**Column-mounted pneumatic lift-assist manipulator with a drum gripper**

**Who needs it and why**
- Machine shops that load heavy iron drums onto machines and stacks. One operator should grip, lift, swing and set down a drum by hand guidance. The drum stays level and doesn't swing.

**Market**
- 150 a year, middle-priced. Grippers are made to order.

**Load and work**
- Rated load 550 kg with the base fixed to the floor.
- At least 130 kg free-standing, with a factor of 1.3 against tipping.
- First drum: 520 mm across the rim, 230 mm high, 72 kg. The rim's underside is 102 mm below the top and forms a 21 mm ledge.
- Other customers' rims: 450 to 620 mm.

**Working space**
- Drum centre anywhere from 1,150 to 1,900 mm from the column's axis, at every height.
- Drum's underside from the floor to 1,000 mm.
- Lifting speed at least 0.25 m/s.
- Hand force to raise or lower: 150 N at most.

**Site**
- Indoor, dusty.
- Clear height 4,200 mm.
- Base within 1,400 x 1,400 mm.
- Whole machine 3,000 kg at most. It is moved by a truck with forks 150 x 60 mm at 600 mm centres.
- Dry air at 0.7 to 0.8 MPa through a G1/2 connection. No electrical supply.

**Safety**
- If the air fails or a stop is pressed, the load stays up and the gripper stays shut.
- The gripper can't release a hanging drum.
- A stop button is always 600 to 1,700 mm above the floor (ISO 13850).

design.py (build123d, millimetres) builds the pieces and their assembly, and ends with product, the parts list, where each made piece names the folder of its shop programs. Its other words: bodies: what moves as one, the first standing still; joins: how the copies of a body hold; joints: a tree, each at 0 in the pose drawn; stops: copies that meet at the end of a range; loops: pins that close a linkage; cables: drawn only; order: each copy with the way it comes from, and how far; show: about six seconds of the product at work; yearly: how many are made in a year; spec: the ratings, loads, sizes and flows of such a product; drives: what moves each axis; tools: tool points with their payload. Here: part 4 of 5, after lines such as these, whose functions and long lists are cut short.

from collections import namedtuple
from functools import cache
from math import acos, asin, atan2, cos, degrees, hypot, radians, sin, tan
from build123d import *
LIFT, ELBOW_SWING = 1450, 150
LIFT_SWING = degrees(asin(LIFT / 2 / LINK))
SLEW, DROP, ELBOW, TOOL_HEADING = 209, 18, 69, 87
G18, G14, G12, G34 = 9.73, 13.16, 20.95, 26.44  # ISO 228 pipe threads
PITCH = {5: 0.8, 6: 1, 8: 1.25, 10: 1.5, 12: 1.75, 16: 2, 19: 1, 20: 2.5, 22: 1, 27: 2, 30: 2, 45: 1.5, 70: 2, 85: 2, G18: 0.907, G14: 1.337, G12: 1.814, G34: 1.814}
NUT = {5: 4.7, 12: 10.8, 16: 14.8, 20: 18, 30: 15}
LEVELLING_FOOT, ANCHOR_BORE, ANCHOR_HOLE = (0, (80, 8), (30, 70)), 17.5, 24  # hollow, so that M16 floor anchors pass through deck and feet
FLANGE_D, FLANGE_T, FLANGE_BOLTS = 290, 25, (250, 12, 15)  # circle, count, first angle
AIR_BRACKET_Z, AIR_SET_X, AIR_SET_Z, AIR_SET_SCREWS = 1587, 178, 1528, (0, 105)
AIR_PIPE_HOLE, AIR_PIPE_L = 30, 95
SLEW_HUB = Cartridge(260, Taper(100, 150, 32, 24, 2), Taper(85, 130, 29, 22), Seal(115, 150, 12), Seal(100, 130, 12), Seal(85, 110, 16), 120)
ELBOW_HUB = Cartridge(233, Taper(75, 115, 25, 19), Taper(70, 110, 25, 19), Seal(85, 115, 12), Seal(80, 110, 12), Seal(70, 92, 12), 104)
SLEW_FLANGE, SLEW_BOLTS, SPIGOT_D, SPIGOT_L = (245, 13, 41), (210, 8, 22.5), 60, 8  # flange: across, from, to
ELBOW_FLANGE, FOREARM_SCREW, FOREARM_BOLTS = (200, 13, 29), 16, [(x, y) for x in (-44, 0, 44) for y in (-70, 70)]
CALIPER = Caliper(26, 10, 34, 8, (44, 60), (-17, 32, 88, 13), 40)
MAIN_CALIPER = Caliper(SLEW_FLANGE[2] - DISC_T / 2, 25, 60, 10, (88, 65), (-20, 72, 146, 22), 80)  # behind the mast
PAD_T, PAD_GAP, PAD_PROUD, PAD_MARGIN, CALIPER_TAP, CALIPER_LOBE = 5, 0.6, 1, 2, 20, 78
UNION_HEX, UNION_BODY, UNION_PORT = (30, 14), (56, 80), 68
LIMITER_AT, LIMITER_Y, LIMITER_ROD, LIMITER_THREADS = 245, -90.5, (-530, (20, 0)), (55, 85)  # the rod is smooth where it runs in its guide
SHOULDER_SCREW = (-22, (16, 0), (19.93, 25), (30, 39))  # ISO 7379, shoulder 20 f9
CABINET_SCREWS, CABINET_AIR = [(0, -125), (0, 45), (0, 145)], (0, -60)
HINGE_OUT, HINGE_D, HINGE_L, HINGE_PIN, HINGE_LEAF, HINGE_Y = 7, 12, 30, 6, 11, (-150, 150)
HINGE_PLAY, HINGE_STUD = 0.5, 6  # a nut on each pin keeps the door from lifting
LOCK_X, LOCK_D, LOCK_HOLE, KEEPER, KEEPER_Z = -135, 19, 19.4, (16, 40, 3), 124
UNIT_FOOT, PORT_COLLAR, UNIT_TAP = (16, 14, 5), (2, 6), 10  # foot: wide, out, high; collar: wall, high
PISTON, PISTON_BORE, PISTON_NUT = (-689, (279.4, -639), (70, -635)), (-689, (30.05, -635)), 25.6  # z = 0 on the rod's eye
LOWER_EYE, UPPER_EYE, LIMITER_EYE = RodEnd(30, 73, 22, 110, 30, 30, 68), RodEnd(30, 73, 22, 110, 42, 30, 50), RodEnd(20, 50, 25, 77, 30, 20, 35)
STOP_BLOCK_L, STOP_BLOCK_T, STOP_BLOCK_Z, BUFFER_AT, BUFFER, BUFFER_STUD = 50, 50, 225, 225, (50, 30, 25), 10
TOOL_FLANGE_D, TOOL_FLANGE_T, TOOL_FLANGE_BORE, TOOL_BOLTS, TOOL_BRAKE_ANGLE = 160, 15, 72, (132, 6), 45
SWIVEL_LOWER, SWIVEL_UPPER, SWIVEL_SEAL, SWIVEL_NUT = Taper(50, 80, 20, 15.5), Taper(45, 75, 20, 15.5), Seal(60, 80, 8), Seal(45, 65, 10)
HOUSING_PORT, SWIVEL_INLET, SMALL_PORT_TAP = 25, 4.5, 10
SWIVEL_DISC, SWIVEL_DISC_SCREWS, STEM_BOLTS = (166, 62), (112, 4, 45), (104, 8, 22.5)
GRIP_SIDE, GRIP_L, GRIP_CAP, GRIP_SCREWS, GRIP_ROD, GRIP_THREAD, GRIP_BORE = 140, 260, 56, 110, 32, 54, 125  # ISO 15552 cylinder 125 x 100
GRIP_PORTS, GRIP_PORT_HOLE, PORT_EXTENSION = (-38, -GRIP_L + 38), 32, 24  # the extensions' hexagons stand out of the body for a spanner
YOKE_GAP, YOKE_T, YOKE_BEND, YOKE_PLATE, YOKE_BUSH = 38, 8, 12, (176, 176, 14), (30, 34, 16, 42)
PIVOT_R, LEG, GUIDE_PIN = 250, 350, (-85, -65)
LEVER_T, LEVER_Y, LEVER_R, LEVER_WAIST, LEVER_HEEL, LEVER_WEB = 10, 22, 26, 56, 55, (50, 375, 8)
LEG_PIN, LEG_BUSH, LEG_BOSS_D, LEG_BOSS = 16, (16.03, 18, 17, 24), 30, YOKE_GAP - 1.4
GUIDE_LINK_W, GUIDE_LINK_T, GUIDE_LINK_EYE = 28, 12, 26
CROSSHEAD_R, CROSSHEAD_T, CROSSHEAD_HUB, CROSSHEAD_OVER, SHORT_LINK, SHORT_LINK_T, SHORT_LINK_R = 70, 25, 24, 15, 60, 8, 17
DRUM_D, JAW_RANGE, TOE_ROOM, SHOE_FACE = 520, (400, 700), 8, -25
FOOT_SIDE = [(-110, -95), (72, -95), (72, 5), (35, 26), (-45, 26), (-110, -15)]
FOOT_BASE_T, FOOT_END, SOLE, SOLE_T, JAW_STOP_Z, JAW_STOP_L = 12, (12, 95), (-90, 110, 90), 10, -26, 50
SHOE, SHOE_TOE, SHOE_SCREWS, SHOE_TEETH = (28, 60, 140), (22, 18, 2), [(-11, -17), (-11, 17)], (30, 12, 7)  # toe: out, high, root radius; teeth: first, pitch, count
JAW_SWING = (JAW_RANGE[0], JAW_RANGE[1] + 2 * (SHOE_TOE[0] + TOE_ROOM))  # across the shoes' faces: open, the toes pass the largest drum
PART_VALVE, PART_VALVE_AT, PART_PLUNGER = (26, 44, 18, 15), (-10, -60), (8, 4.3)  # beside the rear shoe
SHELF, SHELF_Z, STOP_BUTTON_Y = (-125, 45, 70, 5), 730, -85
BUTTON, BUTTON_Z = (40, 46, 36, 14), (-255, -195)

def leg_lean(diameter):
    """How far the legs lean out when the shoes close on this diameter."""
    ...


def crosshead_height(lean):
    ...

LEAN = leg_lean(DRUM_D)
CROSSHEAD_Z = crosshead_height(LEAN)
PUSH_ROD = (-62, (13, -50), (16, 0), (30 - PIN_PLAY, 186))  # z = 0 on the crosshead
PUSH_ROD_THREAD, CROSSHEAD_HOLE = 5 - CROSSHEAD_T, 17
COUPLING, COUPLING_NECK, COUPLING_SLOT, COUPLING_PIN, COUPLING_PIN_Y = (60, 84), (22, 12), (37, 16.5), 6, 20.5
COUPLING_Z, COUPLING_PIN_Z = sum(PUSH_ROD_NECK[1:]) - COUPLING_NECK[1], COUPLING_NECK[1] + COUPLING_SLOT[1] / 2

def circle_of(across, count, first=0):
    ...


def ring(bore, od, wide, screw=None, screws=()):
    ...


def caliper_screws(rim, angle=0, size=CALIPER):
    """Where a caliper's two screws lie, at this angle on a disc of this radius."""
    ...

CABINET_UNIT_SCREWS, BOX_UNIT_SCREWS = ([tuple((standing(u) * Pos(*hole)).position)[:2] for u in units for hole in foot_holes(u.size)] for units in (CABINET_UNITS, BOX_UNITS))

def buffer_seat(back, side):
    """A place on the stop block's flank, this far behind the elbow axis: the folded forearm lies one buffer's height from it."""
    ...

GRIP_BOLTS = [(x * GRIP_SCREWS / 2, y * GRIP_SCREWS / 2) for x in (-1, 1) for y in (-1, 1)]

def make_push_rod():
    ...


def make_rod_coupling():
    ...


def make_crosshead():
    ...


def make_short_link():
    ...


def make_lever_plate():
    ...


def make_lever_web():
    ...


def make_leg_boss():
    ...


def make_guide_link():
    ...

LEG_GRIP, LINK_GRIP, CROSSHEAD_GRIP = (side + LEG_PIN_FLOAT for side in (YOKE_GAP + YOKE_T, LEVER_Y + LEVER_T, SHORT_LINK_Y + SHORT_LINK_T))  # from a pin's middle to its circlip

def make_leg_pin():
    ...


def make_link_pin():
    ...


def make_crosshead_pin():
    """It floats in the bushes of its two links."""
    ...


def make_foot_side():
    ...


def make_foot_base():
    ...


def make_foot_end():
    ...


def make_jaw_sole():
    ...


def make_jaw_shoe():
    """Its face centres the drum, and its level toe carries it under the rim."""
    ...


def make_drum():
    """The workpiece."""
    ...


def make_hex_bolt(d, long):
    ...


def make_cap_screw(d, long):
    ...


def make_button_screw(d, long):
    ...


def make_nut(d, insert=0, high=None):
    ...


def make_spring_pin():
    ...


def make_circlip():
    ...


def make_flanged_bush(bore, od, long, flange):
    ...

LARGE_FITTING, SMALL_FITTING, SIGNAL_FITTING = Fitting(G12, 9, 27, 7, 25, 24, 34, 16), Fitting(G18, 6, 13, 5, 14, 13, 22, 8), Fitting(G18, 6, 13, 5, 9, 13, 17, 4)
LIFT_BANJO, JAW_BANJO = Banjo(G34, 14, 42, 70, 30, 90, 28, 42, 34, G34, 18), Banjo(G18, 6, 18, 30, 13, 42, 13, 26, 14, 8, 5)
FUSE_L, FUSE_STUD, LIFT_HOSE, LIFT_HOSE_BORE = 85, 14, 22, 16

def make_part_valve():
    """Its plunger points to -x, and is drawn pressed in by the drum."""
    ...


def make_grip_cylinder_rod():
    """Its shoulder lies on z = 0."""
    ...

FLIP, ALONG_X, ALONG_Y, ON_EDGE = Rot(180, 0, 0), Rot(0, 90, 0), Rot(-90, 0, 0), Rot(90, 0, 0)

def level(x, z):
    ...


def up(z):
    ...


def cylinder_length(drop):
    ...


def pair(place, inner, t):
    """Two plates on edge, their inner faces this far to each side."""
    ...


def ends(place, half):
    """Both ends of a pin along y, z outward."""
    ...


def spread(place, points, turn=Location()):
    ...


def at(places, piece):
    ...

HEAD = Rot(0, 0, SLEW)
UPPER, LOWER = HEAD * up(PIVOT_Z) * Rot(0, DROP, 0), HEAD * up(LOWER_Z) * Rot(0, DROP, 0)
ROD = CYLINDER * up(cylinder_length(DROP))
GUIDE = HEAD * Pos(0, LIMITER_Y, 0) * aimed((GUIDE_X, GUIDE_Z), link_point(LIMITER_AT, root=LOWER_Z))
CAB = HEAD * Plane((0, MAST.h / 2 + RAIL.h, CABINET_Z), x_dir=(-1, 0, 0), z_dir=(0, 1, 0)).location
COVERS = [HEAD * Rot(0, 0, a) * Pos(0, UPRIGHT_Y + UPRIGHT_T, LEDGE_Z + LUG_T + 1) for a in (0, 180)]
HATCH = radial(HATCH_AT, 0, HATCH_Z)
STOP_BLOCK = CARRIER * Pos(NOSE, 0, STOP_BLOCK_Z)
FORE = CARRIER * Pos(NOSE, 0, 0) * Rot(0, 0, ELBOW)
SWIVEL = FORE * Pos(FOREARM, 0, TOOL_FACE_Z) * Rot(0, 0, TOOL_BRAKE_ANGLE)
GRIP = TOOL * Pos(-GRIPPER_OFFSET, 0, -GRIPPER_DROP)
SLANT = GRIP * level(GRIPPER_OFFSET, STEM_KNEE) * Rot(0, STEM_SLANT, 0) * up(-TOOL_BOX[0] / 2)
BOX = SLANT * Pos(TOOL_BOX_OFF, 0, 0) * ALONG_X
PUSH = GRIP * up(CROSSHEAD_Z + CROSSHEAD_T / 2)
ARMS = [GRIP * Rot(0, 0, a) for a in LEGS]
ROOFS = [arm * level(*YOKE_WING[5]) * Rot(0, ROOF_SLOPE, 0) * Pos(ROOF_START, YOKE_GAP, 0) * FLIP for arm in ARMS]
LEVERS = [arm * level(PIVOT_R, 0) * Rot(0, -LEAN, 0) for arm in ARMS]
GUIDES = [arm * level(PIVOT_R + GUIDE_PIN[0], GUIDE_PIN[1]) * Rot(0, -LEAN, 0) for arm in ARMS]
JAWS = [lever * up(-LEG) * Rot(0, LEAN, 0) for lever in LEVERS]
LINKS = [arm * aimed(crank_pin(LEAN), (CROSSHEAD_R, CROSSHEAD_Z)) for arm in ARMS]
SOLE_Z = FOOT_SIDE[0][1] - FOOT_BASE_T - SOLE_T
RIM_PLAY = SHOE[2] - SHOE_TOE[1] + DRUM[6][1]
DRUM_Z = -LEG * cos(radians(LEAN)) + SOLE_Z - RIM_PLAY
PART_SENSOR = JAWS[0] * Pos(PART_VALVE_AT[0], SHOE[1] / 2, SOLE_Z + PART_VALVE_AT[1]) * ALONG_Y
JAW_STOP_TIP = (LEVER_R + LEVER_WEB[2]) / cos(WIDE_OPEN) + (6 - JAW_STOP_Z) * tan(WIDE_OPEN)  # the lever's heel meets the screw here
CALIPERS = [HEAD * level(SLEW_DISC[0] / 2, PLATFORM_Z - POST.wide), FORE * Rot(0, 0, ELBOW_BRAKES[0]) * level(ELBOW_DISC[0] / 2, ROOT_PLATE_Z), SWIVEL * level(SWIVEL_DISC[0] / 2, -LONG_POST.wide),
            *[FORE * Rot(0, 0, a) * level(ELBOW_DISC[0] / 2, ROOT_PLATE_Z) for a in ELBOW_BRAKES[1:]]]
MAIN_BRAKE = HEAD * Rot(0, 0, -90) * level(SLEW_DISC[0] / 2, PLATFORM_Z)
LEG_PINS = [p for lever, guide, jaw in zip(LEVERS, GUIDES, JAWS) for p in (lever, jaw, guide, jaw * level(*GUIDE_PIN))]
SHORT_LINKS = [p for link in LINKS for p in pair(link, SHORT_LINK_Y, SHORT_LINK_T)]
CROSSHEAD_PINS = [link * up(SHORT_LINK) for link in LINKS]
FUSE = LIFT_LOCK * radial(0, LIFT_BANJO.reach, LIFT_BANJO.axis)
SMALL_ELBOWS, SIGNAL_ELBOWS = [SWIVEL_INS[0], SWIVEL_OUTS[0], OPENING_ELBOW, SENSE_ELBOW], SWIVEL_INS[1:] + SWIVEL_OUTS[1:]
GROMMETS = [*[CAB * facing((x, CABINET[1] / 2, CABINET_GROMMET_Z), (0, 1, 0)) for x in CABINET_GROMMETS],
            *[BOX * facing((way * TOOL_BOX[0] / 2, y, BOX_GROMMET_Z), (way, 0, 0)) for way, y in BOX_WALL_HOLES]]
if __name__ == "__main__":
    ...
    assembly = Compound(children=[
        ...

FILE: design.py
        PUSH * up(COUPLING_Z + COUPLING[1]) * make_grip_cylinder_rod(),  # Grip cylinder rod-1
        PUSH * up(COUPLING_Z) * make_rod_coupling(),  # Rod coupling-1
        *at([PUSH * Pos(-COUPLING[0] / 2, y, COUPLING_Z + COUPLING_PIN_Z) * ALONG_X for y in (-COUPLING_PIN_Y, COUPLING_PIN_Y)], make_spring_pin()),  # Coupling pin
        PUSH * make_push_rod(),  # Push rod-1
        PUSH * up(-CROSSHEAD_T) * make_crosshead(),  # Crosshead-1
        PUSH * up(-CROSSHEAD_T) * FLIP * make_nut(16, 4.8),  # Crosshead nut-1
        *at(SHORT_LINKS, make_short_link()),  # Short link
        *at([p * Pos(0, y) for p in SHORT_LINKS for y in (0, SHORT_LINK)], ring(*LEG_BUSH[:2], SHORT_LINK_T)),  # Link bush
        *at([p * ALONG_Y for p in LINKS], make_link_pin()),  # Link pin
        *at([ends(p, LINK_GRIP + 0.05)[1] for p in LINKS], make_circlip()),  # Link circlip
        *at([p * ALONG_Y for p in CROSSHEAD_PINS], make_crosshead_pin()),  # Crosshead pin
        *at([ends(p, CROSSHEAD_GRIP + 0.05)[1] for p in CROSSHEAD_PINS], make_circlip()),  # Crosshead circlip
        *at([p for lever in LEVERS for p in pair(lever, LEVER_Y, LEVER_T)], make_lever_plate()),  # Lever plate
        *at([lever * level(LEVER_R, LEVER_WEB[1] / 2 - LEG - LEVER_HEEL) * ALONG_X * Rot(0, 0, 90) for lever in LEVERS], make_lever_web()),  # Lever web

        *at([guide * Pos(0, GUIDE_LINK_T / 2, 0) * ON_EDGE for guide in GUIDES], make_guide_link()),  # Guide link
        *at([p * ALONG_Y for p in LEG_PINS], make_leg_boss()),  # Leg boss
        *at([e for p in LEG_PINS for e in ends(p, LEG_BOSS)], make_flanged_bush(*LEG_BUSH)),  # Leg bush
        *at([p * ALONG_Y for p in LEG_PINS], make_leg_pin()),  # Leg pin
        *at([ends(p, LEG_GRIP + 0.05)[1] for p in LEG_PINS], make_circlip()),  # Leg circlip
        *at([p for jaw in JAWS for p in pair(jaw, YOKE_GAP, YOKE_T)], make_foot_side()),  # Foot side
        *at([jaw * up(SOLE_Z + SOLE_T) for jaw in JAWS], make_foot_base()),  # Foot base
        *at([jaw * level(FOOT_SIDE[1][0] - FOOT_END[0], FOOT_SIDE[1][1]) * ALONG_X * Rot(0, 0, 90) for jaw in JAWS], make_foot_end()),  # Foot end
        *at([jaw * up(SOLE_Z) for jaw in JAWS], make_jaw_sole()),  # Jaw sole
        *at([jaw * up(SOLE_Z) for jaw in JAWS], make_jaw_shoe()),  # Jaw shoe
        *at([p for jaw in JAWS for p in spread(jaw * up(FOOT_SIDE[0][1]), SHOE_SCREWS)], make_cap_screw(10, 40)),  # Shoe screw
        *at([jaw * level(JAW_STOP_TIP + JAW_STOP_L, JAW_STOP_Z) * ALONG_X for jaw in JAWS], make_hex_bolt(12, JAW_STOP_L)),  # Opening stop screw
        *at([jaw * level(FOOT_SIDE[1][0], JAW_STOP_Z) * ALONG_X for jaw in JAWS], make_nut(12)),  # Opening stop nut
        PART_SENSOR * make_part_valve(),  # Part valve-1
        *at([PART_SENSOR * Pos(0, y, PART_VALVE[2]) for y in (-PART_VALVE[3], PART_VALVE[3])], make_button_screw(5, 25)),  # Part valve screw
        GRIP * up(DRUM_Z) * make_drum(),  # Drum-1
    ])


# ================================================================ the product
BLUE, YELLOW, RED, ZINC = "#232a66 paint", "#f0ae0c paint", "#b5121b paint", "zinc steel"
S235, S355, DC01, C45, CRMO, ALU = "mild steel S235", "structural steel S355", "steel DC01", "steel C45", "alloy steel 42CrMo4", "aluminium 6061-T6"
X, Y, Z = Vector(1, 0, 0), Vector(0, 1, 0), Vector(0, 0, 1)
WORLD = Location()
AIR = 0.7  # MPa


def point(place, *xyz):
    return [round(v, 4) for v in (place * Pos(*(xyz or (0, 0, 0)))).position]


def way(place, direction):
    return [round(v, 6) for v in ((place * Pos(Vector(direction))).position - place.position).normalized()]


def some(name, *numbers):
    return [f"{name}-{n}" for n in numbers]


def every(name, count, first=1):
    return some(name, *range(first, first + count))


def made(material, finish, *names):
    return {name: {"folder": name.lower().replace(" ", "_"), "material": material, "finish": finish} for name in names}


def standard(size, *names, finish=ZINC):
    return {name: {"bought": size, "finish": finish} for name in names}


def thread(male, d, start, end):
    return {"male": male, "d": d, "pitch": PITCH[d], "from": list(start), "to": list(end)}


def stud(d, z0, z1):
    return thread(True, d, (0, 0, z0), (0, 0, z1))


def socket(d, z0, z1, x=0, y=0):
    return thread(False, d, (x, y, z0), (x, y, z1))


def unit(name, sold_as, material, finish, grams, *threads, **more):
    return {name: {"bought": sold_as, "material": material, "finish": finish, "grams": grams, **({"threads": list(threads)} if threads else {}), **more}}


def back_holes(size):
    return [socket(6, 0, UNIT_TAP + 2, 0, y) for y in (-size[-1], size[-1])]


def taper_bearing(name, number, size, grams):
    sold_as = f"taper roller bearing {number}, {size.bore} x {size.od} x {size.wide}"
    return unit(f"{name} bearing cup", sold_as, "bearing steel 100Cr6", "ground steel", round(0.25 * grams)) | unit(f"{name} bearing cone", sold_as, "bearing steel 100Cr6", "ground steel", round(0.75 * grams))


def lip_seal(name, size, grams):
    return unit(name, f"rotary shaft seal {size.bore} x {size.od} x {size.wide}, type A, nbr", "rubber NBR", "black rubber", grams)


def circlip(pin):
    return unit(f"{pin} circlip", "shaft circlip DIN 471 16 x 1, groove 15.2 x 1.1", "spring steel", "blackened steel", 0.8, flexible=True)


def brake(name, sold_as, size, grams, pad_grams):
    threads = [socket(size.thread, 0, -CALIPER_TAP, x, y) for x, y in caliper_screws(0, size=size)]
    return unit(f"{name} caliper", sold_as, "aluminium", ZINC, grams, *threads) | unit(f"{name} pad", sold_as, "phenolic laminate", "brown plastic", pad_grams)


def valve(name, sold_as, grams, *threads):
    return unit(name, sold_as, "aluminium", "anodised aluminium", grams, *threads)


def lock_nut(name, size, grams):
    return unit(name, f"slotted lock nut KMK {size.bore // 5}, M{size.bore} x {PITCH[size.bore]}, with locking insert", "steel", "blackened steel", grams, socket(size.bore, 0, size.wide))


PIVOT_UNIT, UNION_UNIT = "sealed double-row cylindrical roller bearing NNF 5008, 40 x 68 x 38", "rotary air union G1/2, one passage, 10 bar"
BRAKE_UNIT = "disc brake caliper for a 6 mm disc, spring applied, air released, 1200 N braking force"
MAIN_BRAKE_UNIT = "tandem disc brake caliper for a 6 mm disc, spring applied, air released, 3400 N braking force"
GRIP_UNIT, HINGE_UNIT, LOCK_UNIT = "ISO 15552 air cylinder 125 x 100, double acting, 8030 N pull at 7 bar", "weld-on hinge 12 x 60, through pin with M5 end", "quarter-turn cabinet lock 19 mm, wing knob"
PIECES = {
    **made(S235, BLUE, "Base floor", "Base deck", "Base skirt", "Ballast slab", "Fork pocket"),
    **made(S355, BLUE, "Air set bracket", "Column foot", "Column tube", "Column gusset", "Column flange"),
    **made(S355, YELLOW, "Slew hub", "Hub flange", "Platform", "Mast", "Cylinder lug", "Saddle", "Upright", "Cover ledge", "Cover lug", "Limiter bracket", "Cabinet rail",
           "Upper link", "Lower link", "Tail plate", "Tail web", "Tail boss", "Root boss", "Tip boss", "Tie boss", "Limiter boss", "Tie plate", "End washer", "Lift barrel",
           "Carrier cheek", "Carrier deck", "Carrier floor", "Carrier front", "Carrier web", "Stop block", "Elbow hub", "Limiter guide", "Forearm root plate", "Forearm box", "Forearm cap", "Drop tube", "Tool flange"),
    **made(DC01, YELLOW, "Pivot cover", "Cover side", "Cabinet", "Cabinet door", "Lock keeper"),
    **made(ALU, YELLOW, "Bottom cap", "Top cap"),
    **made(ALU, "aluminium", "Piston"),
    **made(CRMO, "blackened steel", "Slew spindle", "Elbow spindle", "Jaw shoe", "Root pin", "Tip pin", "Tail pin"),  # bar and forgings come quenched and tempered to 30 HRC
    **made(CRMO, "nickel", "Swivel spindle"),
    **made(C45, "nickel", "Swivel housing"),
    **made(C45, "chrome", "Piston rod", "Push rod"),
    **made(C45, "blackened steel", "Slew seal ring", "Elbow seal ring", "Pivot spacer", "Tie pin", "Rod coupling", "Cylinder pin", "Leg pin", "Link pin", "Crosshead pin", "Crosshead", "Short link"),
    **made(C45, ZINC, "Tie rod", "Limiter rod"),
    **made(S355, ZINC, "Slew brake disc", "Elbow brake disc", "Swivel brake disc", "Jaw sole"),
    **made(S235, ZINC, "Short caliper post", "Long caliper post", "Lid post"),
    **made(S355, "blackened steel", "Root distance tube", "Tip distance tube"),
    **made(S235, RED, "Box saddle", "Yoke cheek", "Yoke roof", "Roof bar", "Handle arm", "Stop shelf"),
    **made(S355, RED, "Stem", "Handle post", "Handle half", "Handle bar"),
    **made(S355, RED, "Stem flange", "Body cap", "Body flange", "Body tube", "Yoke plate", "Lever plate", "Lever web", "Guide link", "Leg boss", "Foot side", "Foot base", "Foot end"),
    **made(DC01, RED, "Tool box", "Tool box lid"),
    **made(DC01, BLUE, "Column hatch"),
    **made(S235, ZINC, "Cabinet panel", "Tool box panel"),
    # Hexagon bolts are class 10.9 and cap screws 12.9. All screws but those of lids and covers are set with medium thread lock.
    **standard("ISO4017 M20x80", "Foot bolt"), **standard("ISO4017 M16x50", "Flange bolt"), **standard("ISO4017 M16x30", "Pin bolt", finish="blackened steel"), **standard(f"ISO4017 M12x{JAW_STOP_L}", "Opening stop screw"),
    **standard("ISO4762 M16x50", "Platform screw"), **standard(f"ISO4762 M{FOREARM_SCREW}x30", "Forearm screw"), **standard("ISO4762 M12x30", "Tool flange screw", "Grip cylinder screw"),
    **standard("ISO4762 M10x25", "Body screw"), **standard("ISO4762 M10x30", "Stem screw"), **standard("ISO4762 M10x40", "Shoe screw", "Main caliper screw"),
    **standard("ISO4762 M8x30", "Elbow caliper screw"), **standard("ISO4762 M8x50", "Slew caliper screw"), **standard("ISO4762 M8x130", "Swivel caliper screw"),
    **standard("ISO7380 M10x35", "Elbow hub screw"), **standard("ISO7380 M8x20", "Slew disc screw"), **standard("ISO7380 M8x16", "Cabinet screw"), **standard("ISO7380 M6x20", "Air set screw", "Button screw"),
    **standard("ISO7380 M6x16", "Box screw", "Lid post screw"), **standard("ISO7380 M6x12", "Cover screw", "Hatch screw", "Clip screw", "Lid screw", "Roof screw"), **standard("ISO10642 M6x16", "Swivel disc screw"),
    **standard("ISO7380 M5x10", "Cabinet unit screw", "Box unit screw"), **standard("ISO7380 M5x8", "Panel screw"), **standard("ISO7380 M5x12", "Trim screw"), **standard("ISO7380 M5x25", "Part valve screw"),
    **standard("ISO4032 M12", "Tie rod nut", "Opening stop nut"), **standard("ISO4032 M20", "Limiter nut"), **standard("ISO7040 M16", "Crosshead nut"), **standard("ISO4032 M5", "Hinge nut"),
    **standard("ISO7089 M20", "Limiter washer"), **standard("ISO4035 M20", "Limiter lock nut"),
    **taper_bearing("Slew upper", 32020, SLEW_HUB.upper, 1900), **taper_bearing("Slew lower", 32017, SLEW_HUB.lower, 1350),
    **taper_bearing("Elbow upper", 32015, ELBOW_HUB.upper, 920), **taper_bearing("Elbow lower", 32014, ELBOW_HUB.lower, 850),
    **taper_bearing("Swivel lower", 32010, SWIVEL_LOWER, 380), **taper_bearing("Swivel upper", 32009, SWIVEL_UPPER, 340),
    **lip_seal("Slew upper seal", SLEW_HUB.upper_seal, 150), **lip_seal("Slew lower seal", SLEW_HUB.lower_seal, 120), **lip_seal("Elbow upper seal", ELBOW_HUB.upper_seal, 100),
    **lip_seal("Elbow lower seal", ELBOW_HUB.lower_seal, 95), **lip_seal("Swivel seal", SWIVEL_SEAL, 40),
    **lock_nut("Slew lock nut", SLEW_HUB.nut, 450), **lock_nut("Elbow lock nut", ELBOW_HUB.nut, 250),
    **unit("Swivel lock nut", "slotted lock nut DIN 981 KM 9, M45 x 1.5", "steel", "blackened steel", 120, socket(SWIVEL_NUT.bore, 0, SWIVEL_NUT.wide)),
    **unit("Swivel tab washer", "tab washer DIN 5406 MB 9, 45 x 69 x 1.25", "steel", "steel", 15),
    **unit("Pivot bearing outer ring", PIVOT_UNIT, "bearing steel 100Cr6", "ground steel", 290), **unit("Pivot bearing inner ring", PIVOT_UNIT, "bearing steel 100Cr6", "ground steel", 250),
    **unit("Tie bush", "flanged composite bush 30 x 34 x 26, flange 42", "steel-backed bronze and PTFE", "bronze", 46),
    **unit("Push rod bush", "flanged composite bush 30 x 34 x 16, flange 42", "steel-backed bronze and PTFE", "bronze", 31),
    **unit("Leg bush", "flanged composite bush 16 x 18 x 17, flange 24", "steel-backed bronze and PTFE", "bronze", 8),
    **unit("Link bush", "wrapped composite bush 16 x 18 x 8", "steel-backed bronze and PTFE", "bronze", 3),
    **unit("Rod bush", "wrapped composite bush 40 x 44 x 40", "steel-backed bronze and PTFE", "bronze", 80),
    **unit("Limiter bush", "dry plastic plain bush 20 x 23 x 30, for an h9 shaft", "acetal (POM)", "grey plastic", 4),
    **unit("Coupling pin", "slotted spring pin ISO 8752 6 x 60", "spring steel", "blackened steel", 8),
    **unit("Lower rod end", "rod end SA 30, male M30 x 2, PTFE-lined", "steel", ZINC, 900, stud(30, -LOWER_EYE.long, LOWER_EYE.deep - LOWER_EYE.long)),
    **unit("Upper rod end", "rod end SI 30, female M30 x 2, PTFE-lined", "steel", ZINC, 1000, socket(30, -UPPER_EYE.long, UPPER_EYE.deep - UPPER_EYE.long)),
    **unit("Limiter rod end", "rod end 20, female M20, PTFE-lined", "steel", ZINC, 400, socket(20, -LIMITER_EYE.long, LIMITER_EYE.deep - LIMITER_EYE.long)),
    **unit("Cylinder lock nut", "thin hexagon nut ISO 8675 M30 x 2, with thread lock", "steel", ZINC, 125, socket(30, 0, NUT[30])),
    **unit("Piston nut", "hexagon nut ISO 8673 M30 x 2, with thread lock", "steel", ZINC, 220, socket(30, 0, PISTON_NUT)),
    **unit("Shoulder screw", "shoulder screw 20 x 25, M16, 12.9", "steel", "blackened steel", 170, stud(16, 0, SHOULDER_SCREW[0])),
    **unit("Levelling foot", "hollow levelling foot M30 x 2 for an M16 anchor, 80 mm steel pad, hexagon socket", "steel", ZINC, 520, stud(30, LEVELLING_FOOT[1][1], LEVELLING_FOOT[2][1])),
    **unit("Lift buffer", "hollow polyurethane buffer 40 x 19.5 x 32, 80 Shore A", "rubber", "#c98a1a rubber", 35),
    **unit("Elbow buffer", "polyurethane stop buffer 50 x 30, 80 Shore A, 75 J, M10 stud", "rubber", "black rubber", 110, stud(BUFFER_STUD, 0, -BUFFER[2])),
    **unit("Rod seal", "pneumatic rod seal 40 x 50 x 7, polyurethane u-cup", "TPU", "blue rubber", 5),
    **unit("Rod wiper", "press-in rod wiper 40 x 50 x 5/7, polyurethane", "TPU", "blue rubber", 4),
    **unit("Piston seal", "low-friction piston seal 280 x 260 x 12, polyurethane u-cup", "TPU", "blue rubber", 101),
    **unit("Piston guide strip", "PTFE piston guide band 15 x 1.5", "PTFE", "brown plastic", 43, flexible=True),
    **standard("ORING 272x4", "Cap O ring", finish="black rubber"), **standard("ORING 26x2", "Piston O ring", finish="black rubber"), **standard("ORING 45x2.5", "Swivel O ring", finish="black rubber"),
    **circlip("Leg"), **circlip("Link"), **circlip("Crosshead"),
    **brake("Brake", BRAKE_UNIT, CALIPER, 730, 10), **brake("Main brake", MAIN_BRAKE_UNIT, MAIN_CALIPER, 3100, 25),
    **unit("Rotary union rotor", UNION_UNIT, "steel", "steel", 180, stud(G12, 0, 13)),
    **unit("Rotary union housing", UNION_UNIT, "aluminium", "anodised aluminium", 480, thread(False, G12, (0, UNION_BODY[0] / 2, -UNION_PORT), (0, 13, -UNION_PORT))),
    **unit("Air pipe", "extension nipple G1/2 x 95, male and female", "brass", "nickel", 180, stud(G12, 0, 14), socket(G12, AIR_PIPE_L, AIR_PIPE_L - 14)),
    **unit("Spindle fitting", "straight push-in fitting G1/2 for 16 mm tube", "brass", "nickel", 75, stud(G12, 0, -LARGE_FITTING.deep)),
    **unit("Large elbow fitting", "swivelling push-in elbow G1/2 for 16 mm tube", "brass", "nickel", 110, stud(G12, 0, -LARGE_FITTING.deep)),
    **unit("Small elbow fitting", "swivelling push-in elbow G1/8 for 8 mm tube", "brass", "nickel", 22, stud(G18, 0, -SMALL_FITTING.deep)),
    **unit("Signal elbow fitting", "swivelling push-in elbow G1/8 for 4 mm tube", "brass", "nickel", 16, stud(G18, 0, -SIGNAL_FITTING.deep)),
    **unit("Port extension", "reducing extension G1/2 male to G1/8 female, hexagon 24", "brass", "nickel", 110, stud(G12, 0, -10), socket(G18, PORT_EXTENSION, PORT_EXTENSION - SMALL_PORT_TAP)),
    **unit("Swivel plug", "socket pipe plug 1/4, with sealant", "steel", ZINC, 7, stud(G14, 0, -8)),
    **unit("Silencer", "sintered exhaust silencer G3/4", "brass", "brass", 90, stud(G34, 0, -12)),
    **valve("Lift lock valve", "air-piloted 2/2 blocking valve G3/4, banjo, spring closed, tight both ways", 420,
            stud(G34, 0, -LIFT_BANJO.deep), thread(False, G34, (LIFT_BANJO.reach, 0, LIFT_BANJO.axis), (LIFT_BANJO.reach - 16, 0, LIFT_BANJO.axis))),
    **valve("Hose burst valve", "excess-flow air fuse G3/4, with a union for 16 x 22 hose", 130, stud(G34, 0, -FUSE_STUD)),
    **unit("Relief valve", "safety relief valve G1/2, 13 mm seat, set to 3.2 bar and sealed, with a venting cap", "brass", "brass", 220, stud(G12, 0, -12)),
    **unit("Air set", "air preparation set G1/2: lockable shut-off, 5 micron filter, regulator and gauge, 10 bar", "aluminium", "black paint", 2100, *[socket(6, 0, UNIT_TAP + 2, x) for x in AIR_SET_SCREWS]),
    **unit("Reserve tank", "air reservoir 2 litres, 16 bar, push-in ports", "steel", "grey paint", 1700),
    **unit("Main regulator", "air-piloted relieving precision regulator G3/4, 10 bar, push-in ports and hose union", "aluminium", "grey paint", 1600),
    **unit("Pilot regulator", "precision pilot regulator G1/8, 8 bar, locking knob, push-in ports", "aluminium", "black plastic", 300),
    **unit("Opening regulator", "pressure regulator G1/4 with return flow, 8 bar, locking knob, push-in ports", "aluminium", "black plastic", 300),
    **valve("Load limiter", "tamper-proof preset regulator G1/8, 2.85 bar, with return flow, push-in ports", 120),
    **valve("Spool valve", "air-piloted 3/2 spool valve G1/8, spring return, 2 to 3 at rest, flow either way, push-in ports", 130),
    **valve("Sensing valve", "diaphragm-piloted 3/2 pressure sensing valve G1/8, adjustable, 2 to 3 at rest, flow either way, push-in ports", 150),
    **valve("Memory valve", "double air-piloted 5/2 spool valve G1/4, detented, throttled inlet, push-in ports", 320),
    **valve("Sequence valve", "air-piloted 3/2 pressure sequence valve G1/8, normally closed, adjustable spring, push-in ports", 150),
    **valve("Tool supply valve", "air-piloted 3/2 spool valve G1/4, normally closed, spring return, push-in ports", 140),
    **valve("Lowering valve", "air-piloted 2/2 poppet valve G1/4, normally closed, with throttle screw, push-in ports", 150),
    **valve("Jaw check valve", "pilot-operated check valve G1/8, banjo, 8 mm tube", 40, stud(G18, 0, -JAW_BANJO.deep)),
    **unit("Part valve", "plunger 3/2 air valve, normally closed, 2 mm to switch and 6 mm overtravel, 4 mm tube", "aluminium", "black paint", 60),
    **unit("Parking valve", "3/2 air valve with a two-position knob, in a housing with brass inserts, 4 mm tube", "PA6", "black plastic", 95, *back_holes(BUTTON)),
    **unit("Handle stop valve", "3/2 air valve for a 22 mm button, normally open, in a housing with brass inserts, 4 mm tube", "PA6", "black plastic", 85, *back_holes(BUTTON), stud(22, BUTTON[2], BUTTON[2] + 10)),
    **unit("Button valve", "shrouded push-button 3/2 air valve in a housing with brass inserts, 4 mm tube", "PA6", "black plastic", 90, *back_holes(BUTTON)),
    **unit("Stop valve", "3/2 panel air valve for a 22 mm button, normally open, 4 mm tube", "PA6", "black plastic", 80, stud(22, 0, SHELF[3] + 10)),
    **unit("Emergency stop button", "latching mushroom stop button head 40 mm", "PA6", "red plastic", 30, socket(22, 0, 11)),
    **unit("Grip cylinder", GRIP_UNIT, "aluminium", "anodised aluminium", 5900, *[socket(12, 0, -22, x, y) for x, y in GRIP_BOLTS], *[thread(False, G12, (0, -GRIP_SIDE / 2, z), (0, 14 - GRIP_SIDE / 2, z)) for z in GRIP_PORTS]),
    **unit("Grip cylinder rod", GRIP_UNIT, "chromed steel C45", "chrome", 2700, stud(27, 0, -GRIP_THREAD)),
    **unit("Hinge pin half", HINGE_UNIT, S235, YELLOW, 36, stud(5, HINGE_L + HINGE_PLAY + HINGE_STUD, HINGE_L + HINGE_PLAY)), **unit("Hinge socket half", HINGE_UNIT, S235, YELLOW, 28),
    **unit("Lock barrel", LOCK_UNIT, "zinc", "chrome", 45, stud(LOCK_D, 0, 8)), **unit("Lock tongue", LOCK_UNIT, "zinc", "chrome", 35),
    **unit("Lock bezel", "round panel nut M19 x 1, 28 wide", "brass", "chrome", 13, socket(LOCK_D, 0, 5)),
    **unit("Grommet", "rubber grommet for a 30 mm hole, 30 x 24, 2 mm panel", "rubber", "black rubber", 4, flexible=True),
    **unit("Hose sleeve", "rubber protecting bush 22 x 17, cut from tube", "rubber", "black rubber", 20),
    **unit("Air pipe bush", "rubber protecting bush 30 x 20.5, cut from tube", "rubber", "black rubber", 7),
    **unit("Hose clip", "rubber-lined P clip 22 x 15", "steel", ZINC, 16),
    **unit("Drum", "the customer's workpiece, a drum 520 across", "cast iron", "#3a3526 paint", 72000, prop=True),
}
PIECES["Foot end"]["threads"] = [socket(12, 0, FOOT_END[0], 0, JAW_STOP_Z - FOOT_SIDE[0][1])]
PIECES["Push rod"]["threads"] = [stud(16, PUSH_ROD[1][1], PUSH_ROD_THREAD)]
PIECES["Limiter rod"]["threads"] = [stud(20, LIMITER_ROD[0], LIMITER_ROD[0] + LIMITER_THREADS[0]), stud(20, 0, -LIMITER_THREADS[1])]

# ---------------------------------------------------------------- order of assembly, and the joins that each step makes
JOINS = []


def put(copies, direction=None, travel=60, place=WORLD, **more):
    step = {"put": [copies] if isinstance(copies, str) else copies}
    return step if direction is None else {**step, "from": way(place, direction), "travel": travel, **more}


def joined(kind, copy, hosts, *how):
    JOINS.extend([copy, host, kind] for host in ([hosts] if isinstance(hosts, str) else hosts))
    return put(copy, *how)


def weld(*step):  # MAG fillet welds
    return joined("weld", *step)


def press(*step):
    return joined("press", *step)


def group(name, *steps):
    return {"group": name, "steps": list(steps)}


def sides(name, first):
    """The +y and the -y copy of a pair, each with its side."""
    return [(f"{name}-{first}", Y), (f"{name}-{first + 1}", -Y)]


def bearing(name, hub, direction):
    """The cup is pressed in by its own face, and the cone laid into it."""
    cup, cone = f"{name} bearing cup-1", f"{name} bearing cone-1"
    JOINS.append([cup, hub, "press"])
    return put([cup, cone], direction, 70)


def pinned(pin, k):
    """The k-th pin of the arm, with its end washers and bolts."""
    return [put(pin, Y, 450, HEAD), *[put(c, side, 130, HEAD) for name in ("End washer", "Pin bolt") for c, side in sides(name, 2 * k + 1)]]


def pivot_bearings(boss, k):
    JOINS.extend([c, boss, "press"] for c in every("Pivot bearing outer ring", 2, 2 * k + 1))
    first, second = [put([c, c.replace("outer", "inner")], side, 45, HEAD) for c, side in sides("Pivot bearing outer ring", 2 * k + 1)]
    return [first, put(boss.replace("boss", "distance tube"), -Y, 250, HEAD), second]


def link_bearings(n):
    return [*pivot_bearings(f"Root boss-{n}", n - 1), *pivot_bearings(f"Tip boss-{n}", n + 1), *[press(c, f"Tie boss-{n}", side, 30, HEAD) for c, side in sides("Tie bush", 2 * n - 1)]]


def spacers(k, direction):
    return put(every("Pivot spacer", 2, 2 * k + 1), direction, 130, HEAD)


def lift_stop(n, side):
    return [press(f"Lift buffer-{n}", "Limiter rod-1", side, 230, GUIDE), *[put(c, side, 230, GUIDE) for c in (f"Limiter washer-{n}", f"Limiter nut-{n}", f"Limiter lock nut-{n}")]]


def caliper(name, n, place, travel):
    return put([f"{name} caliper-{n}", *every(f"{name} pad", 2, 2 * n - 1)], X, travel, place)


def screwed_from_side(name, place, pattern, lift):
    """Screws under an overhang: each comes in sideways, then goes down its hole."""
    return [{"put": [f"{name}-{k + 1}"], "path": [[0, 0, lift], [150 * v for v in way(place, spot)]]} for k, spot in enumerate(pattern)]


def leg_bushes(arm, *bosses):
    return [press(c, f"Leg boss-{n}", side, 20, arm) for n in bosses for c, side in sides("Leg bush", 2 * n - 1)]


def clipped(kind, n, arm, seat=None):
    """A headed pin slid in and tapped home in its seat, with a circlip sprung into its groove."""
    pin, way_in = f"{kind} pin-{n}", (Y, 105 if kind == "Leg" else 70, arm)
    return [press(pin, seat, *way_in) if seat else put(pin, *way_in), joined("snap", f"{kind} circlip-{n}", pin, -Y, 6, arm)]


def short_links(k):
    return [step for n, side in ((2 * k + 1, Y), (2 * k + 2, -Y)) for step in (
        group(f"short link {n}", put(f"Short link-{n}"), *[press(c, f"Short link-{n}", Y, 10, ARMS[k]) for c in every("Link bush", 2, 2 * n - 1)]), put(f"@short link {n}", side, 10, ARMS[k]))]


def yoke_sides(k):
    return [YOKE_CHEEKS[k], YOKE_CHEEKS[(k + 1) % 3]]


def lever_group(k):
    plates, bosses, place = every("Lever plate", 2, 2 * k + 1), every("Leg boss", 2, 4 * k + 1), LEVERS[k]
    return group(f"lever {k + 1}", put(bosses), weld(plates[0], bosses, Y, 20, place), weld(plates[1], bosses, -Y, 20, place), weld(f"Lever web-{k + 1}", plates, X, 20, place), *leg_bushes(place, 4 * k + 1, 4 * k + 2))


def guide_group(k):
    link = f"Guide link-{k + 1}"
    return group(f"guide {k + 1}", put(link), *[weld(c, link, Y, 50, ARMS[k]) for c in every("Leg boss", 2, 4 * k + 3)], *leg_bushes(ARMS[k], 4 * k + 3, 4 * k + 4))


def jaw_group(k):
    n, plates = k + 1, every("Foot side", 2, 2 * k + 1)
    return group(f"jaw {n}", put(f"Foot base-{n}"), *[weld(c, f"Foot base-{n}", Z) for c in plates], weld(f"Foot end-{n}", plates, X, 20, ARMS[k]), put(f"Jaw sole-{n}", -Z), put(f"Jaw shoe-{n}", -Z),
                 put(every("Shoe screw", 2, 2 * k + 1), Z, 170), put(f"Opening stop nut-{n}", X, 20, ARMS[k]), put(f"Opening stop screw-{n}", X, 40, ARMS[k]))


def grommets(host, *numbers):
    return [joined("snap", f"Grommet-{n}", host, Z, 15, GROMMETS[n - 1]) for n in numbers]


def fittings(name, places, *numbers):
    return [put(f"{name} elbow fitting-{n}", Z, 25, places[n - 1]) for n in numbers]


CHEEKS, UPRIGHTS, HANDLE_HALVES, YOKE_CHEEKS = every("Carrier cheek", 2), every("Upright", 2), every("Handle half", 2), every("Yoke cheek", 3)
CABINET_VALVES = ["Reserve tank-1", "Main regulator-1", "Pilot regulator-1", "Load limiter-1", "Sequence valve-1", "Lowering valve-1", *every("Spool valve", 2), *every("Sensing valve", 2)]
TOOL_VALVES = ["Tool supply valve-1", "Memory valve-1", "Opening regulator-1", "Sensing valve-3", *every("Spool valve", 2, 3)]
ORDER = [
    group("base", put("Base floor-1"), put("Ballast slab-1", Z), weld("Base skirt-1", "Base floor-1", -Y, 620), weld("Base skirt-2", ["Base floor-1", "Base skirt-1"], Y, 620),
          weld("Base deck-1", every("Base skirt", 2), Z), *[weld(c, "Base deck-1", Z) for c in every("Fork pocket", 2)], put(every("Levelling foot", 4), -Z, 80)),
    put("@base"),
    group("column", put("Column foot-1"), weld("Column tube-1", "Column foot-1", Z), *[weld(c, ["Column foot-1", "Column tube-1"], X, 170, Rot(0, 0, 45 + 90 * k)) for k, c in enumerate(every("Column gusset", 4))],
          weld("Column flange-1", "Column tube-1", Z), weld("Air set bracket-1", "Column tube-1", X)),
    put("@column", Z, 120), put(every("Foot bolt", 8), Z, 100), put("Air set-1", -Y, 150), put(every("Air set screw", 2), Y, 30),
    group("slew hub", put("Slew hub-1"), weld("Hub flange-1", "Slew hub-1", -Z, 140), bearing("Slew upper", "Slew hub-1", Z), press("Slew upper seal-1", "Slew hub-1", Z),
          put("Slew brake disc-1", Z), put(every("Slew disc screw", 6), Z), put("Slew spindle-1", Z, 300), bearing("Slew lower", "Slew hub-1", -Z),
          press("Slew lower seal-1", "Slew hub-1", -Z), put("Slew seal ring-1", -Z), put("Slew lock nut-1", -Z), put(["Rotary union rotor-1", "Rotary union housing-1"], -Z), put("Spindle fitting-1", Z)),
    put("@slew hub", Z, 250), *screwed_from_side("Flange bolt", WORLD, circle_of(*FLANGE_BOLTS), 55),
    press("Air pipe bush-1", "Column tube-1", Y, 20), press("Air pipe-1", "Air pipe bush-1", Y, 90), put("Large elbow fitting-1", Y, 25), put("Column hatch-1", Z, 30, HATCH), put(every("Hatch screw", 2), Z, 20, HATCH),
    caliper("Brake", 1, CALIPERS[0], 30), caliper("Main brake", 1, MAIN_BRAKE, 30), put(every("Short caliper post", 2), Z),
    group("head", put("Platform-1"), weld("Mast-1", "Platform-1", Z), *[weld(c, ["Platform-1", "Mast-1"], side, 130, HEAD) for c, side in sides("Cylinder lug", 1)], weld("Saddle-1", "Mast-1", Z),
          *[weld(c, "Saddle-1", Z) for c in UPRIGHTS], *[weld(c, "Saddle-1", X, 30, HEAD) for c in every("Limiter bracket", 2)], weld("Cabinet rail-1", "Mast-1", Y, 130, HEAD),
          *[weld(c, UPRIGHTS[k], Y, 40, COVERS[k]) for k in (0, 1) for c in [f"Cover ledge-{k + 1}", *every("Cover lug", 2, 2 * k + 1)]]),
    put("@head", Z), *screwed_from_side("Platform screw", HEAD, [(x, 0) if abs(y) > abs(x) else (0, y) for x, y in circle_of(*SLEW_BOLTS)], 90), put(every("Slew caliper screw", 2), Z), put(every("Main caliper screw", 2), Z),
    group("lower link", put("Lower link-1"), weld("Root boss-2", "Lower link-1", -X, 40, LOWER), weld("Tip boss-2", "Lower link-1", X, 40, LOWER), weld("Tie boss-2", "Lower link-1", Y, 180, HEAD),
          weld("Limiter boss-1", "Lower link-1", -Y, 30, HEAD), *link_bearings(2)),
    put("@lower link", X, 140, HEAD), spacers(1, X), *pinned("Root pin-2", 1),
    group("upper link", put("Upper link-1"), *[weld(c, "Upper link-1", Y, 200, HEAD) for c in ("Root boss-1", "Tip boss-1", "Tie boss-1")],
          *[weld(c, ["Upper link-1", "Root boss-1"], side, 100, HEAD) for c, side in sides("Tail plate", 1)], *[weld(c, c.replace("boss", "plate"), side, 60, HEAD) for c, side in sides("Tail boss", 1)],
          weld("Tail web-1", every("Tail plate", 2), Z, 100, UPPER), *link_bearings(1), put(every("Hose clip", 4), -Z, 20, UPPER), put(every("Clip screw", 4), -Z, 30, UPPER)),
    put("@upper link", Z, 150), spacers(0, Z), *pinned("Root pin-1", 0),
    *[step for n, place in enumerate(COVERS, 1) for step in (group(f"cover {n}", put(f"Pivot cover-{n}"), weld(f"Cover side-{n}", f"Pivot cover-{n}", X, 20, place)),
                                                             put(f"@cover {n}", Y, 120, place), put(every("Cover screw", 2, 2 * n - 1), Y, 20, place))],
    group("limiter", put("Limiter rod-1"), group("limiter guide", put("Limiter guide-1"), press("Limiter bush-1", "Limiter guide-1", Z, 45, GUIDE)), put("@limiter guide", -Z, 360, GUIDE),
          *lift_stop(1, Z), *lift_stop(2, -Z), put("Limiter lock nut-3", Z, 50, GUIDE), put("Limiter rod end-1", Z, 40, GUIDE)),
    put("@limiter", X, 70, HEAD), *[put(c, side, 60, HEAD) for c, side in sides("Shoulder screw", 1)], put("Shoulder screw-3", -Y, 60, HEAD),
    *[put(c, side, 30, HEAD) for c, side in sides("Tie plate", 1)], *pinned("Tie pin-1", 4), *pinned("Tie pin-2", 5),
    group("carrier", put("Carrier floor-1"), *[weld(c, "Carrier floor-1", Z) for c in CHEEKS], weld("Carrier front-1", [*CHEEKS, "Carrier floor-1"], X, 30, HEAD), weld("Carrier deck-1", [*CHEEKS, "Carrier front-1"], Z, 170),
          weld("Carrier web-1", [*CHEEKS, "Carrier deck-1"], Z, 170), weld("Stop block-1", "Carrier web-1", Z),
          *[put(f"Elbow buffer-{n}", Z, 30, STOP_BLOCK * buffer_seat(BUFFER_AT, side)) for n, side in ((1, -1), (2, 1))],
          put("Elbow hub-1", Z, 240), bearing("Elbow upper", "Elbow hub-1", Z), press("Elbow upper seal-1", "Elbow hub-1", Z), put("Elbow brake disc-1", Z), put(every("Elbow hub screw", 6), Z),
          put("Elbow spindle-1", Z, 270), bearing("Elbow lower", "Elbow hub-1", -Z), press("Elbow lower seal-1", "Elbow hub-1", -Z), put("Elbow seal ring-1", -Z), put("Elbow lock nut-1", -Z)),
    put("@carrier", X, 150, HEAD), spacers(2, Z), *pinned("Tip pin-1", 2), spacers(3, -Z), *pinned("Tip pin-2", 3),
    group("lift cylinder", put("Piston rod-1"), put("Piston O ring-1", -Z, 80, ROD),
          group("piston", put("Piston-1"), press("Piston seal-1", "Piston-1", Z, 30, ROD), {"put": ["Piston guide strip-1"], "in_place": "wound"}), put("@piston", -Z, 100, ROD), put("Piston nut-1", -Z, 40, ROD),
          put("Lift barrel-1", -Z, 220, ROD), put("Bottom cap-1", -Z, 35, ROD),
          group("gland", put("Top cap-1"), put("Rod seal-1", -Z, 25, ROD), press("Rod bush-1", "Top cap-1", Z, 55, ROD), press("Rod wiper-1", "Top cap-1", Z, 15, ROD), press("Cap O ring-1", "Top cap-1", -Z, 20, ROD)), put("@gland", Z, 490, ROD),
          put(every("Tie rod", 6), Z, 640, ROD), put(every("Tie rod nut", 6), Z, 20, ROD), put(every("Tie rod nut", 6, 7), -Z, 20, ROD), put("Silencer-1", -Z, 20, ROD),
          put("Lift lock valve-1", Z, 20, ROD), put("Hose burst valve-1", Z, 20, FUSE), put("Relief valve-1", Z, 20, ROD), *fittings("Small", SMALL_ELBOWS, 4),
          put("Cylinder lock nut-1", -Z, 20, ROD), put("Lower rod end-1", -Z, 70, ROD), put("Cylinder lock nut-2", Z, 60, ROD), put("Upper rod end-1", Z, 50, ROD)),
    put("@lift cylinder", -X, 220, HEAD), *pinned("Cylinder pin-1", 7), *pinned("Tail pin-1", 6),
    group("cabinet", put("Cabinet-1"), weld("Lock keeper-1", "Cabinet-1", Z, 20, CAB), *[weld(c, "Cabinet-1", X, 20, CAB) for c in every("Hinge pin half", 2)], *grommets("Cabinet-1", 1, 2, 3, 4),
          put("Cabinet panel-1", Z, 150, CAB), put(every("Panel screw", 4), -Z, 20, CAB),
          put(CABINET_VALVES, Z, 150, CAB), put(every("Cabinet unit screw", len(CABINET_UNIT_SCREWS)), Z, 150, CAB)),
    put("@cabinet", Z, 60, CAB), put(every("Cabinet screw", len(CABINET_SCREWS)), Z, 160, CAB), press("Hose sleeve-1", "Cabinet rail-1", Z, 250, CAB),
    group("door", put("Cabinet door-1"), *[weld(c, "Cabinet door-1", X, 20, CAB) for c in every("Hinge socket half", 2)], put(["Lock barrel-1", "Lock tongue-1"], -Z, 40, CAB), put("Lock bezel-1", Z, 25, CAB)),
    {"put": ["@door"], "path": [[0, 0, 40], [60 * v for v in way(CAB, Z)]]}, put(every("Hinge nut", 2), Z, 15),
    *[caliper("Brake", n, CALIPERS[n - 1], 30) for n in (2, 4, 5)],
    group("forearm", put("Forearm box-1"), weld("Forearm cap-1", "Forearm box-1", -X, 20, FORE), weld("Forearm cap-2", "Forearm box-1", X, 20, FORE), weld("Forearm root plate-1", ["Forearm box-1", "Forearm cap-1"], -Z),
          weld("Drop tube-1", "Forearm cap-2", X, 20, FORE), weld("Tool flange-1", "Drop tube-1", -Z), put(every("Hose clip", 2, 5), -Z), put(every("Clip screw", 2, 5), -Z)),
    put("@forearm", Z, 80), put(every("Forearm screw", 6), Z), put(every("Elbow caliper screw", 6), Z),
    group("swivel", put("Swivel spindle-1"), put(every("Swivel plug", 4), -Z), put("Swivel brake disc-1", Z, 150), put(every("Swivel disc screw", 4), Z), put(every("Swivel O ring", 5), Z, 100),
          group("swivel housing", put("Swivel housing-1"), bearing("Swivel lower", "Swivel housing-1", -Z), press("Swivel seal-1", "Swivel housing-1", -Z)), put("@swivel housing", Z, 140),
          bearing("Swivel upper", "Swivel housing-1", Z), put("Swivel tab washer-1", Z), put("Swivel lock nut-1", Z), *fittings("Small", SMALL_ELBOWS, 1, 2), *fittings("Signal", SIGNAL_ELBOWS, *range(1, 7))),
    put("@swivel", -Z), *screwed_from_side("Tool flange screw", SWIVEL, circle_of(*TOOL_BOLTS), 40), caliper("Brake", 3, CALIPERS[2], 60), put(every("Long caliper post", 2), X, 40, SWIVEL), put(every("Swivel caliper screw", 2), Z, 140),
    group("gripper",
          put("Yoke plate-1"), *[weld(c, "Yoke plate-1", -Z) for c in YOKE_CHEEKS], *[weld(c, yoke_sides(k), X, 210, ARMS[k]) for k in range(3) for c in every("Roof bar", 2, 2 * k + 1)],
          weld("Body tube-1", "Yoke plate-1", Z), weld("Body flange-1", "Body tube-1", Z), weld("Handle arm-1", "Body tube-1", X, 50, GRIP), weld("Handle post-1", "Handle arm-1", X, 20, GRIP),
          weld("Handle half-1", "Handle post-1", -Z), weld("Handle half-2", ["Handle post-1", "Handle half-1"], -Z), *[weld(c.replace("half", "bar"), c, X, 30, GRIP) for c in HANDLE_HALVES],
          weld("Stop shelf-1", "Handle post-1", Z), press("Push rod bush-1", "Yoke plate-1", Z, 540),
          group("cranks", put("Crosshead-1"),
                *[step for k, arm in enumerate(ARMS) for step in (*short_links(k), *clipped("Crosshead", k + 1, arm))],
                *[step for k, arm in enumerate(ARMS) for step in (lever_group(k), put(f"@lever {k + 1}", X, 50, arm), *clipped("Link", k + 1, arm, f"Lever plate-{2 * k + 1}"))]),
          put("@cranks", -Z, 240),
          *[step for k, arm in enumerate(ARMS) for step in (*clipped("Leg", 4 * k + 1, arm, yoke_sides(k)[1]), guide_group(k), put(f"@guide {k + 1}", -Z, 100), *clipped("Leg", 4 * k + 3, arm, yoke_sides(k)[1]))],
          group("stem", put("Stem-1"), weld("Body cap-1", "Stem-1", -Z), weld("Stem flange-1", "Stem-1", Z), *[weld(c, "Stem-1", X, 30, SLANT) for c in every("Box saddle", 2)],
                put(["Grip cylinder-1", "Grip cylinder rod-1"], -Z), put(every("Grip cylinder screw", 4), Z, 35),
                group("push rod", put("Rod coupling-1"), put("Push rod-1", Y, 50, GRIP), *[press(c, "Rod coupling-1", X, 65, GRIP) for c in every("Coupling pin", 2)]), put("@push rod", -Z)),
          put("@stem", Z, 660), put(every("Body screw", 6), Z, 30), put("Crosshead nut-1", -Z, 210),
          put(every("Port extension", 2), -Y, 25, GRIP), *fittings("Small", SMALL_ELBOWS, 3), put("Jaw check valve-1", -Y, 15, GRIP),
          *[step for k, arm in enumerate(ARMS) for step in (put(f"Yoke roof-{k + 1}", X, 210, arm), put(every("Roof screw", 4, 4 * k + 1), -Z, 15, ROOFS[k]))],
          put("Stop valve-1", -Z, 25), put("Emergency stop button-1", Z), put([*every("Button valve", 4), "Handle stop valve-1", "Parking valve-1"], X, 20, GRIP), put(every("Button screw", 12), -X, 25, GRIP),
          put("Emergency stop button-2", X, 20, GRIP), put("Pilot regulator-2", -X, 20, GRIP), put(every("Trim screw", 2), -X, 110, GRIP)),
    put("@gripper", -Z, 30), *screwed_from_side("Stem screw", GRIP, circle_of(*STEM_BOLTS), -35),
    group("tool box", put("Tool box-1"), *grommets("Tool box-1", 5, 6, 7, 8), put("Tool box panel-1", Z, 160, BOX), put(every("Lid post", 4), Z, 160, BOX), put(every("Lid post screw", 4), -Z, 20, BOX),
          put(TOOL_VALVES, Z, 160, BOX), put(every("Box unit screw", len(BOX_UNIT_SCREWS)), Z, 160, BOX)),
    put("@tool box", X, 100, GRIP), put(every("Box screw", 4), Z, 170, BOX), put("Tool box lid-1", Z, 10, BOX), put(every("Lid screw", 4), Z, 20, BOX),
    put("Drum-1", -Z, 80),  # the jaws are change parts, pinned on last and set to a sample of the work
    *[step for k, arm in enumerate(ARMS) for step in (jaw_group(k), put(f"@jaw {k + 1}", X, 150, arm), *[s for n in (2, 4) for s in clipped("Leg", 4 * k + n, arm, f"Foot side-{2 * k + 1}")])],
    put("Part valve-1", X, 30, GRIP), put(every("Part valve screw", 2), Y, 30, GRIP),
]

# ---------------------------------------------------------------- what moves as one
def named(*names):
    return [f"{name}-1" for name in names]


def pin_fixings(*pins):
    return [c for k in pins for name in ("End washer", "Pin bolt") for c in every(name, 2, 2 * k + 1)]


def link_pieces(n):
    return [f"Root boss-{n}", f"Tip boss-{n}", f"Tie boss-{n}", *every("Tie bush", 2, 2 * n - 1), *every("Pivot bearing outer ring", 2, 2 * n - 1), *every("Pivot bearing outer ring", 2, 2 * n + 3)]


BODIES = {
    "frame": named("Base floor"),
    "head": [*named("Slew spindle", "Slew upper bearing cone", "Slew lower bearing cone", "Slew seal ring", "Slew lock nut", "Rotary union rotor", "Spindle fitting", "Brake caliper", "Main brake caliper", "Platform", "Mast", "Saddle",
                    "Cabinet rail", "Cabinet", "Cabinet panel", "Lock keeper", "Hose sleeve", "Cylinder pin"),
             *[c for name in ("Short caliper post", "Slew caliper screw", "Main caliper screw", "Hinge nut", "Cylinder lug", "Upright", "Cover ledge", "Pivot cover", "Cover side", "Hinge pin half", "Limiter bracket", "Root pin", "Root distance tube") for c in every(name, 2)],
             *[c for name in ("Cover lug", "Cover screw", "Panel screw", "Pivot bearing inner ring", "Pivot spacer") for c in every(name, 4)], *every("Platform screw", 8), *every("Cabinet screw", len(CABINET_SCREWS)),
             *CABINET_VALVES, *every("Grommet", 4), *every("Cabinet unit screw", len(CABINET_UNIT_SCREWS)), *pin_fixings(0, 1, 7)],
    "door": [*named("Cabinet door", "Lock barrel", "Lock bezel"), *every("Hinge socket half", 2)],
    "latch": named("Lock tongue"),
    "upper link": [*named("Upper link", "Tail web", "Tail pin"), *every("Tail plate", 2), *every("Tail boss", 2), *link_pieces(1), *every("Hose clip", 4), *every("Clip screw", 4), *pin_fixings(6)],
    "lower link": [*named("Lower link", "Limiter boss"), "Shoulder screw-3", *link_pieces(2)],
    "ties": [*every("Tie plate", 2), *every("Tie pin", 2), *pin_fixings(4, 5)],
    "cylinder": [*named("Lift barrel", "Bottom cap", "Top cap", "Lower rod end", "Cylinder lock nut", "Cap O ring", "Rod seal", "Rod bush", "Rod wiper", "Lift lock valve", "Hose burst valve", "Relief valve", "Silencer"),
                 "Small elbow fitting-4", *every("Tie rod", 6), *every("Tie rod nut", 12)],
    "piston": [*named("Piston rod", "Piston", "Piston O ring", "Piston seal", "Piston guide strip", "Piston nut", "Upper rod end"), "Cylinder lock nut-2"],
    "limiter guide": ["Limiter guide-1", "Limiter bush-1", *every("Shoulder screw", 2)],
    "limiter": [*named("Limiter rod", "Limiter rod end"), *every("Lift buffer", 2), *every("Limiter washer", 2), *every("Limiter nut", 2), *every("Limiter lock nut", 3)],
    "carrier": [*CHEEKS, *named("Carrier deck", "Carrier floor", "Carrier front", "Carrier web", "Stop block", "Elbow hub", "Elbow brake disc", "Elbow upper bearing cup", "Elbow lower bearing cup", "Elbow upper seal", "Elbow lower seal"),
                *every("Elbow buffer", 2), *every("Elbow hub screw", 6), *every("Tip pin", 2), *every("Tip distance tube", 2), *every("Pivot bearing inner ring", 4, 5), *every("Pivot spacer", 4, 5), *pin_fixings(2, 3)],
    "forearm": [*named("Forearm box", "Forearm root plate", "Drop tube", "Tool flange", "Elbow spindle", "Elbow upper bearing cone", "Elbow lower bearing cone", "Elbow seal ring", "Elbow lock nut",
                       "Swivel housing", "Swivel lower bearing cup", "Swivel upper bearing cup", "Swivel seal"),
                *[c for name in ("Forearm cap", "Long caliper post", "Swivel caliper screw") for c in every(name, 2)], *every("Elbow caliper screw", 6), "Small elbow fitting-1", *every("Signal elbow fitting", 3),
                *every("Forearm screw", 6), *every("Tool flange screw", 6), *some("Brake caliper", 2, 3, 4, 5), *some("Hose clip", 5, 6), *some("Clip screw", 5, 6)],
    "gripper": [*named("Body tube", "Swivel spindle", "Swivel lower bearing cone", "Swivel upper bearing cone", "Swivel tab washer", "Swivel lock nut", "Swivel brake disc", "Stem flange", "Stem", "Body cap", "Tool box", "Tool box panel", "Tool box lid", "Body flange",
                       "Yoke plate", "Push rod bush", "Handle arm", "Handle post", "Stop shelf", "Stop valve", "Handle stop valve", "Parking valve", "Jaw check valve", "Grip cylinder"),
                *[c for name, count in (("Swivel O ring", 5), ("Swivel plug", 4), ("Swivel disc screw", 4), ("Stem screw", 8), ("Body screw", 6), ("Box saddle", 2), ("Box screw", 4), ("Lid post", 4), ("Lid screw", 4),
                                        ("Lid post screw", 4), ("Box unit screw", len(BOX_UNIT_SCREWS)), ("Yoke cheek", 3), ("Yoke roof", 3), ("Handle half", 2), ("Handle bar", 2), ("Button valve", 4), ("Button screw", 12),
                                        ("Grip cylinder screw", 4), ("Roof bar", 6), ("Roof screw", 12), ("Emergency stop button", 2), ("Trim screw", 2), ("Port extension", 2)) for c in every(name, count)],
                *TOOL_VALVES, "Pilot regulator-2", *every("Grommet", 4, 5), *some("Small elbow fitting", 2, 3), *every("Signal elbow fitting", 3, 4),
                *[c for n in range(1, 12, 2) for c in (f"Leg pin-{n}", f"Leg circlip-{n}")]],
    "work": named("Drum"),
    "crosshead": [*named("Crosshead", "Push rod", "Rod coupling", "Grip cylinder rod", "Crosshead nut"), *every("Coupling pin", 2), *every("Crosshead pin", 3), *every("Crosshead circlip", 3)],
}


def hinge(name, on, moves, place, axis, **more):
    return {"name": name, "type": "hinge", "on": on, "moves": moves, "at": point(place), "axis": way(place, axis), **more}


def slide(*joint, **more):
    return {**hinge(*joint, **more), "type": "slide"}


def loop(first, second, place):
    return {"between": [first, second], "at": point(place), "axis": way(place, Y)}


def stroke(drop):
    """How far the piston pulls in to bring the links to this angle below level."""
    return round(cylinder_length(DROP) - cylinder_length(drop), 2)


LIFT_RANGE, ELBOW_RANGE = [stroke(LIFT_SWING), stroke(-LIFT_SWING)], [-ELBOW_SWING - ELBOW, ELBOW_SWING - ELBOW]
GRIP_RANGE = [CROSSHEAD_Z - crosshead_height(leg_lean(d)) for d in JAW_SWING]
OPEN_LEAN = leg_lean(JAW_RANGE[1])
JAWS_OPEN, TONGUES_LAND = CROSSHEAD_Z - crosshead_height(OPEN_LEAN), LEG * (cos(radians(OPEN_LEAN)) - cos(radians(LEAN))) - RIM_PLAY
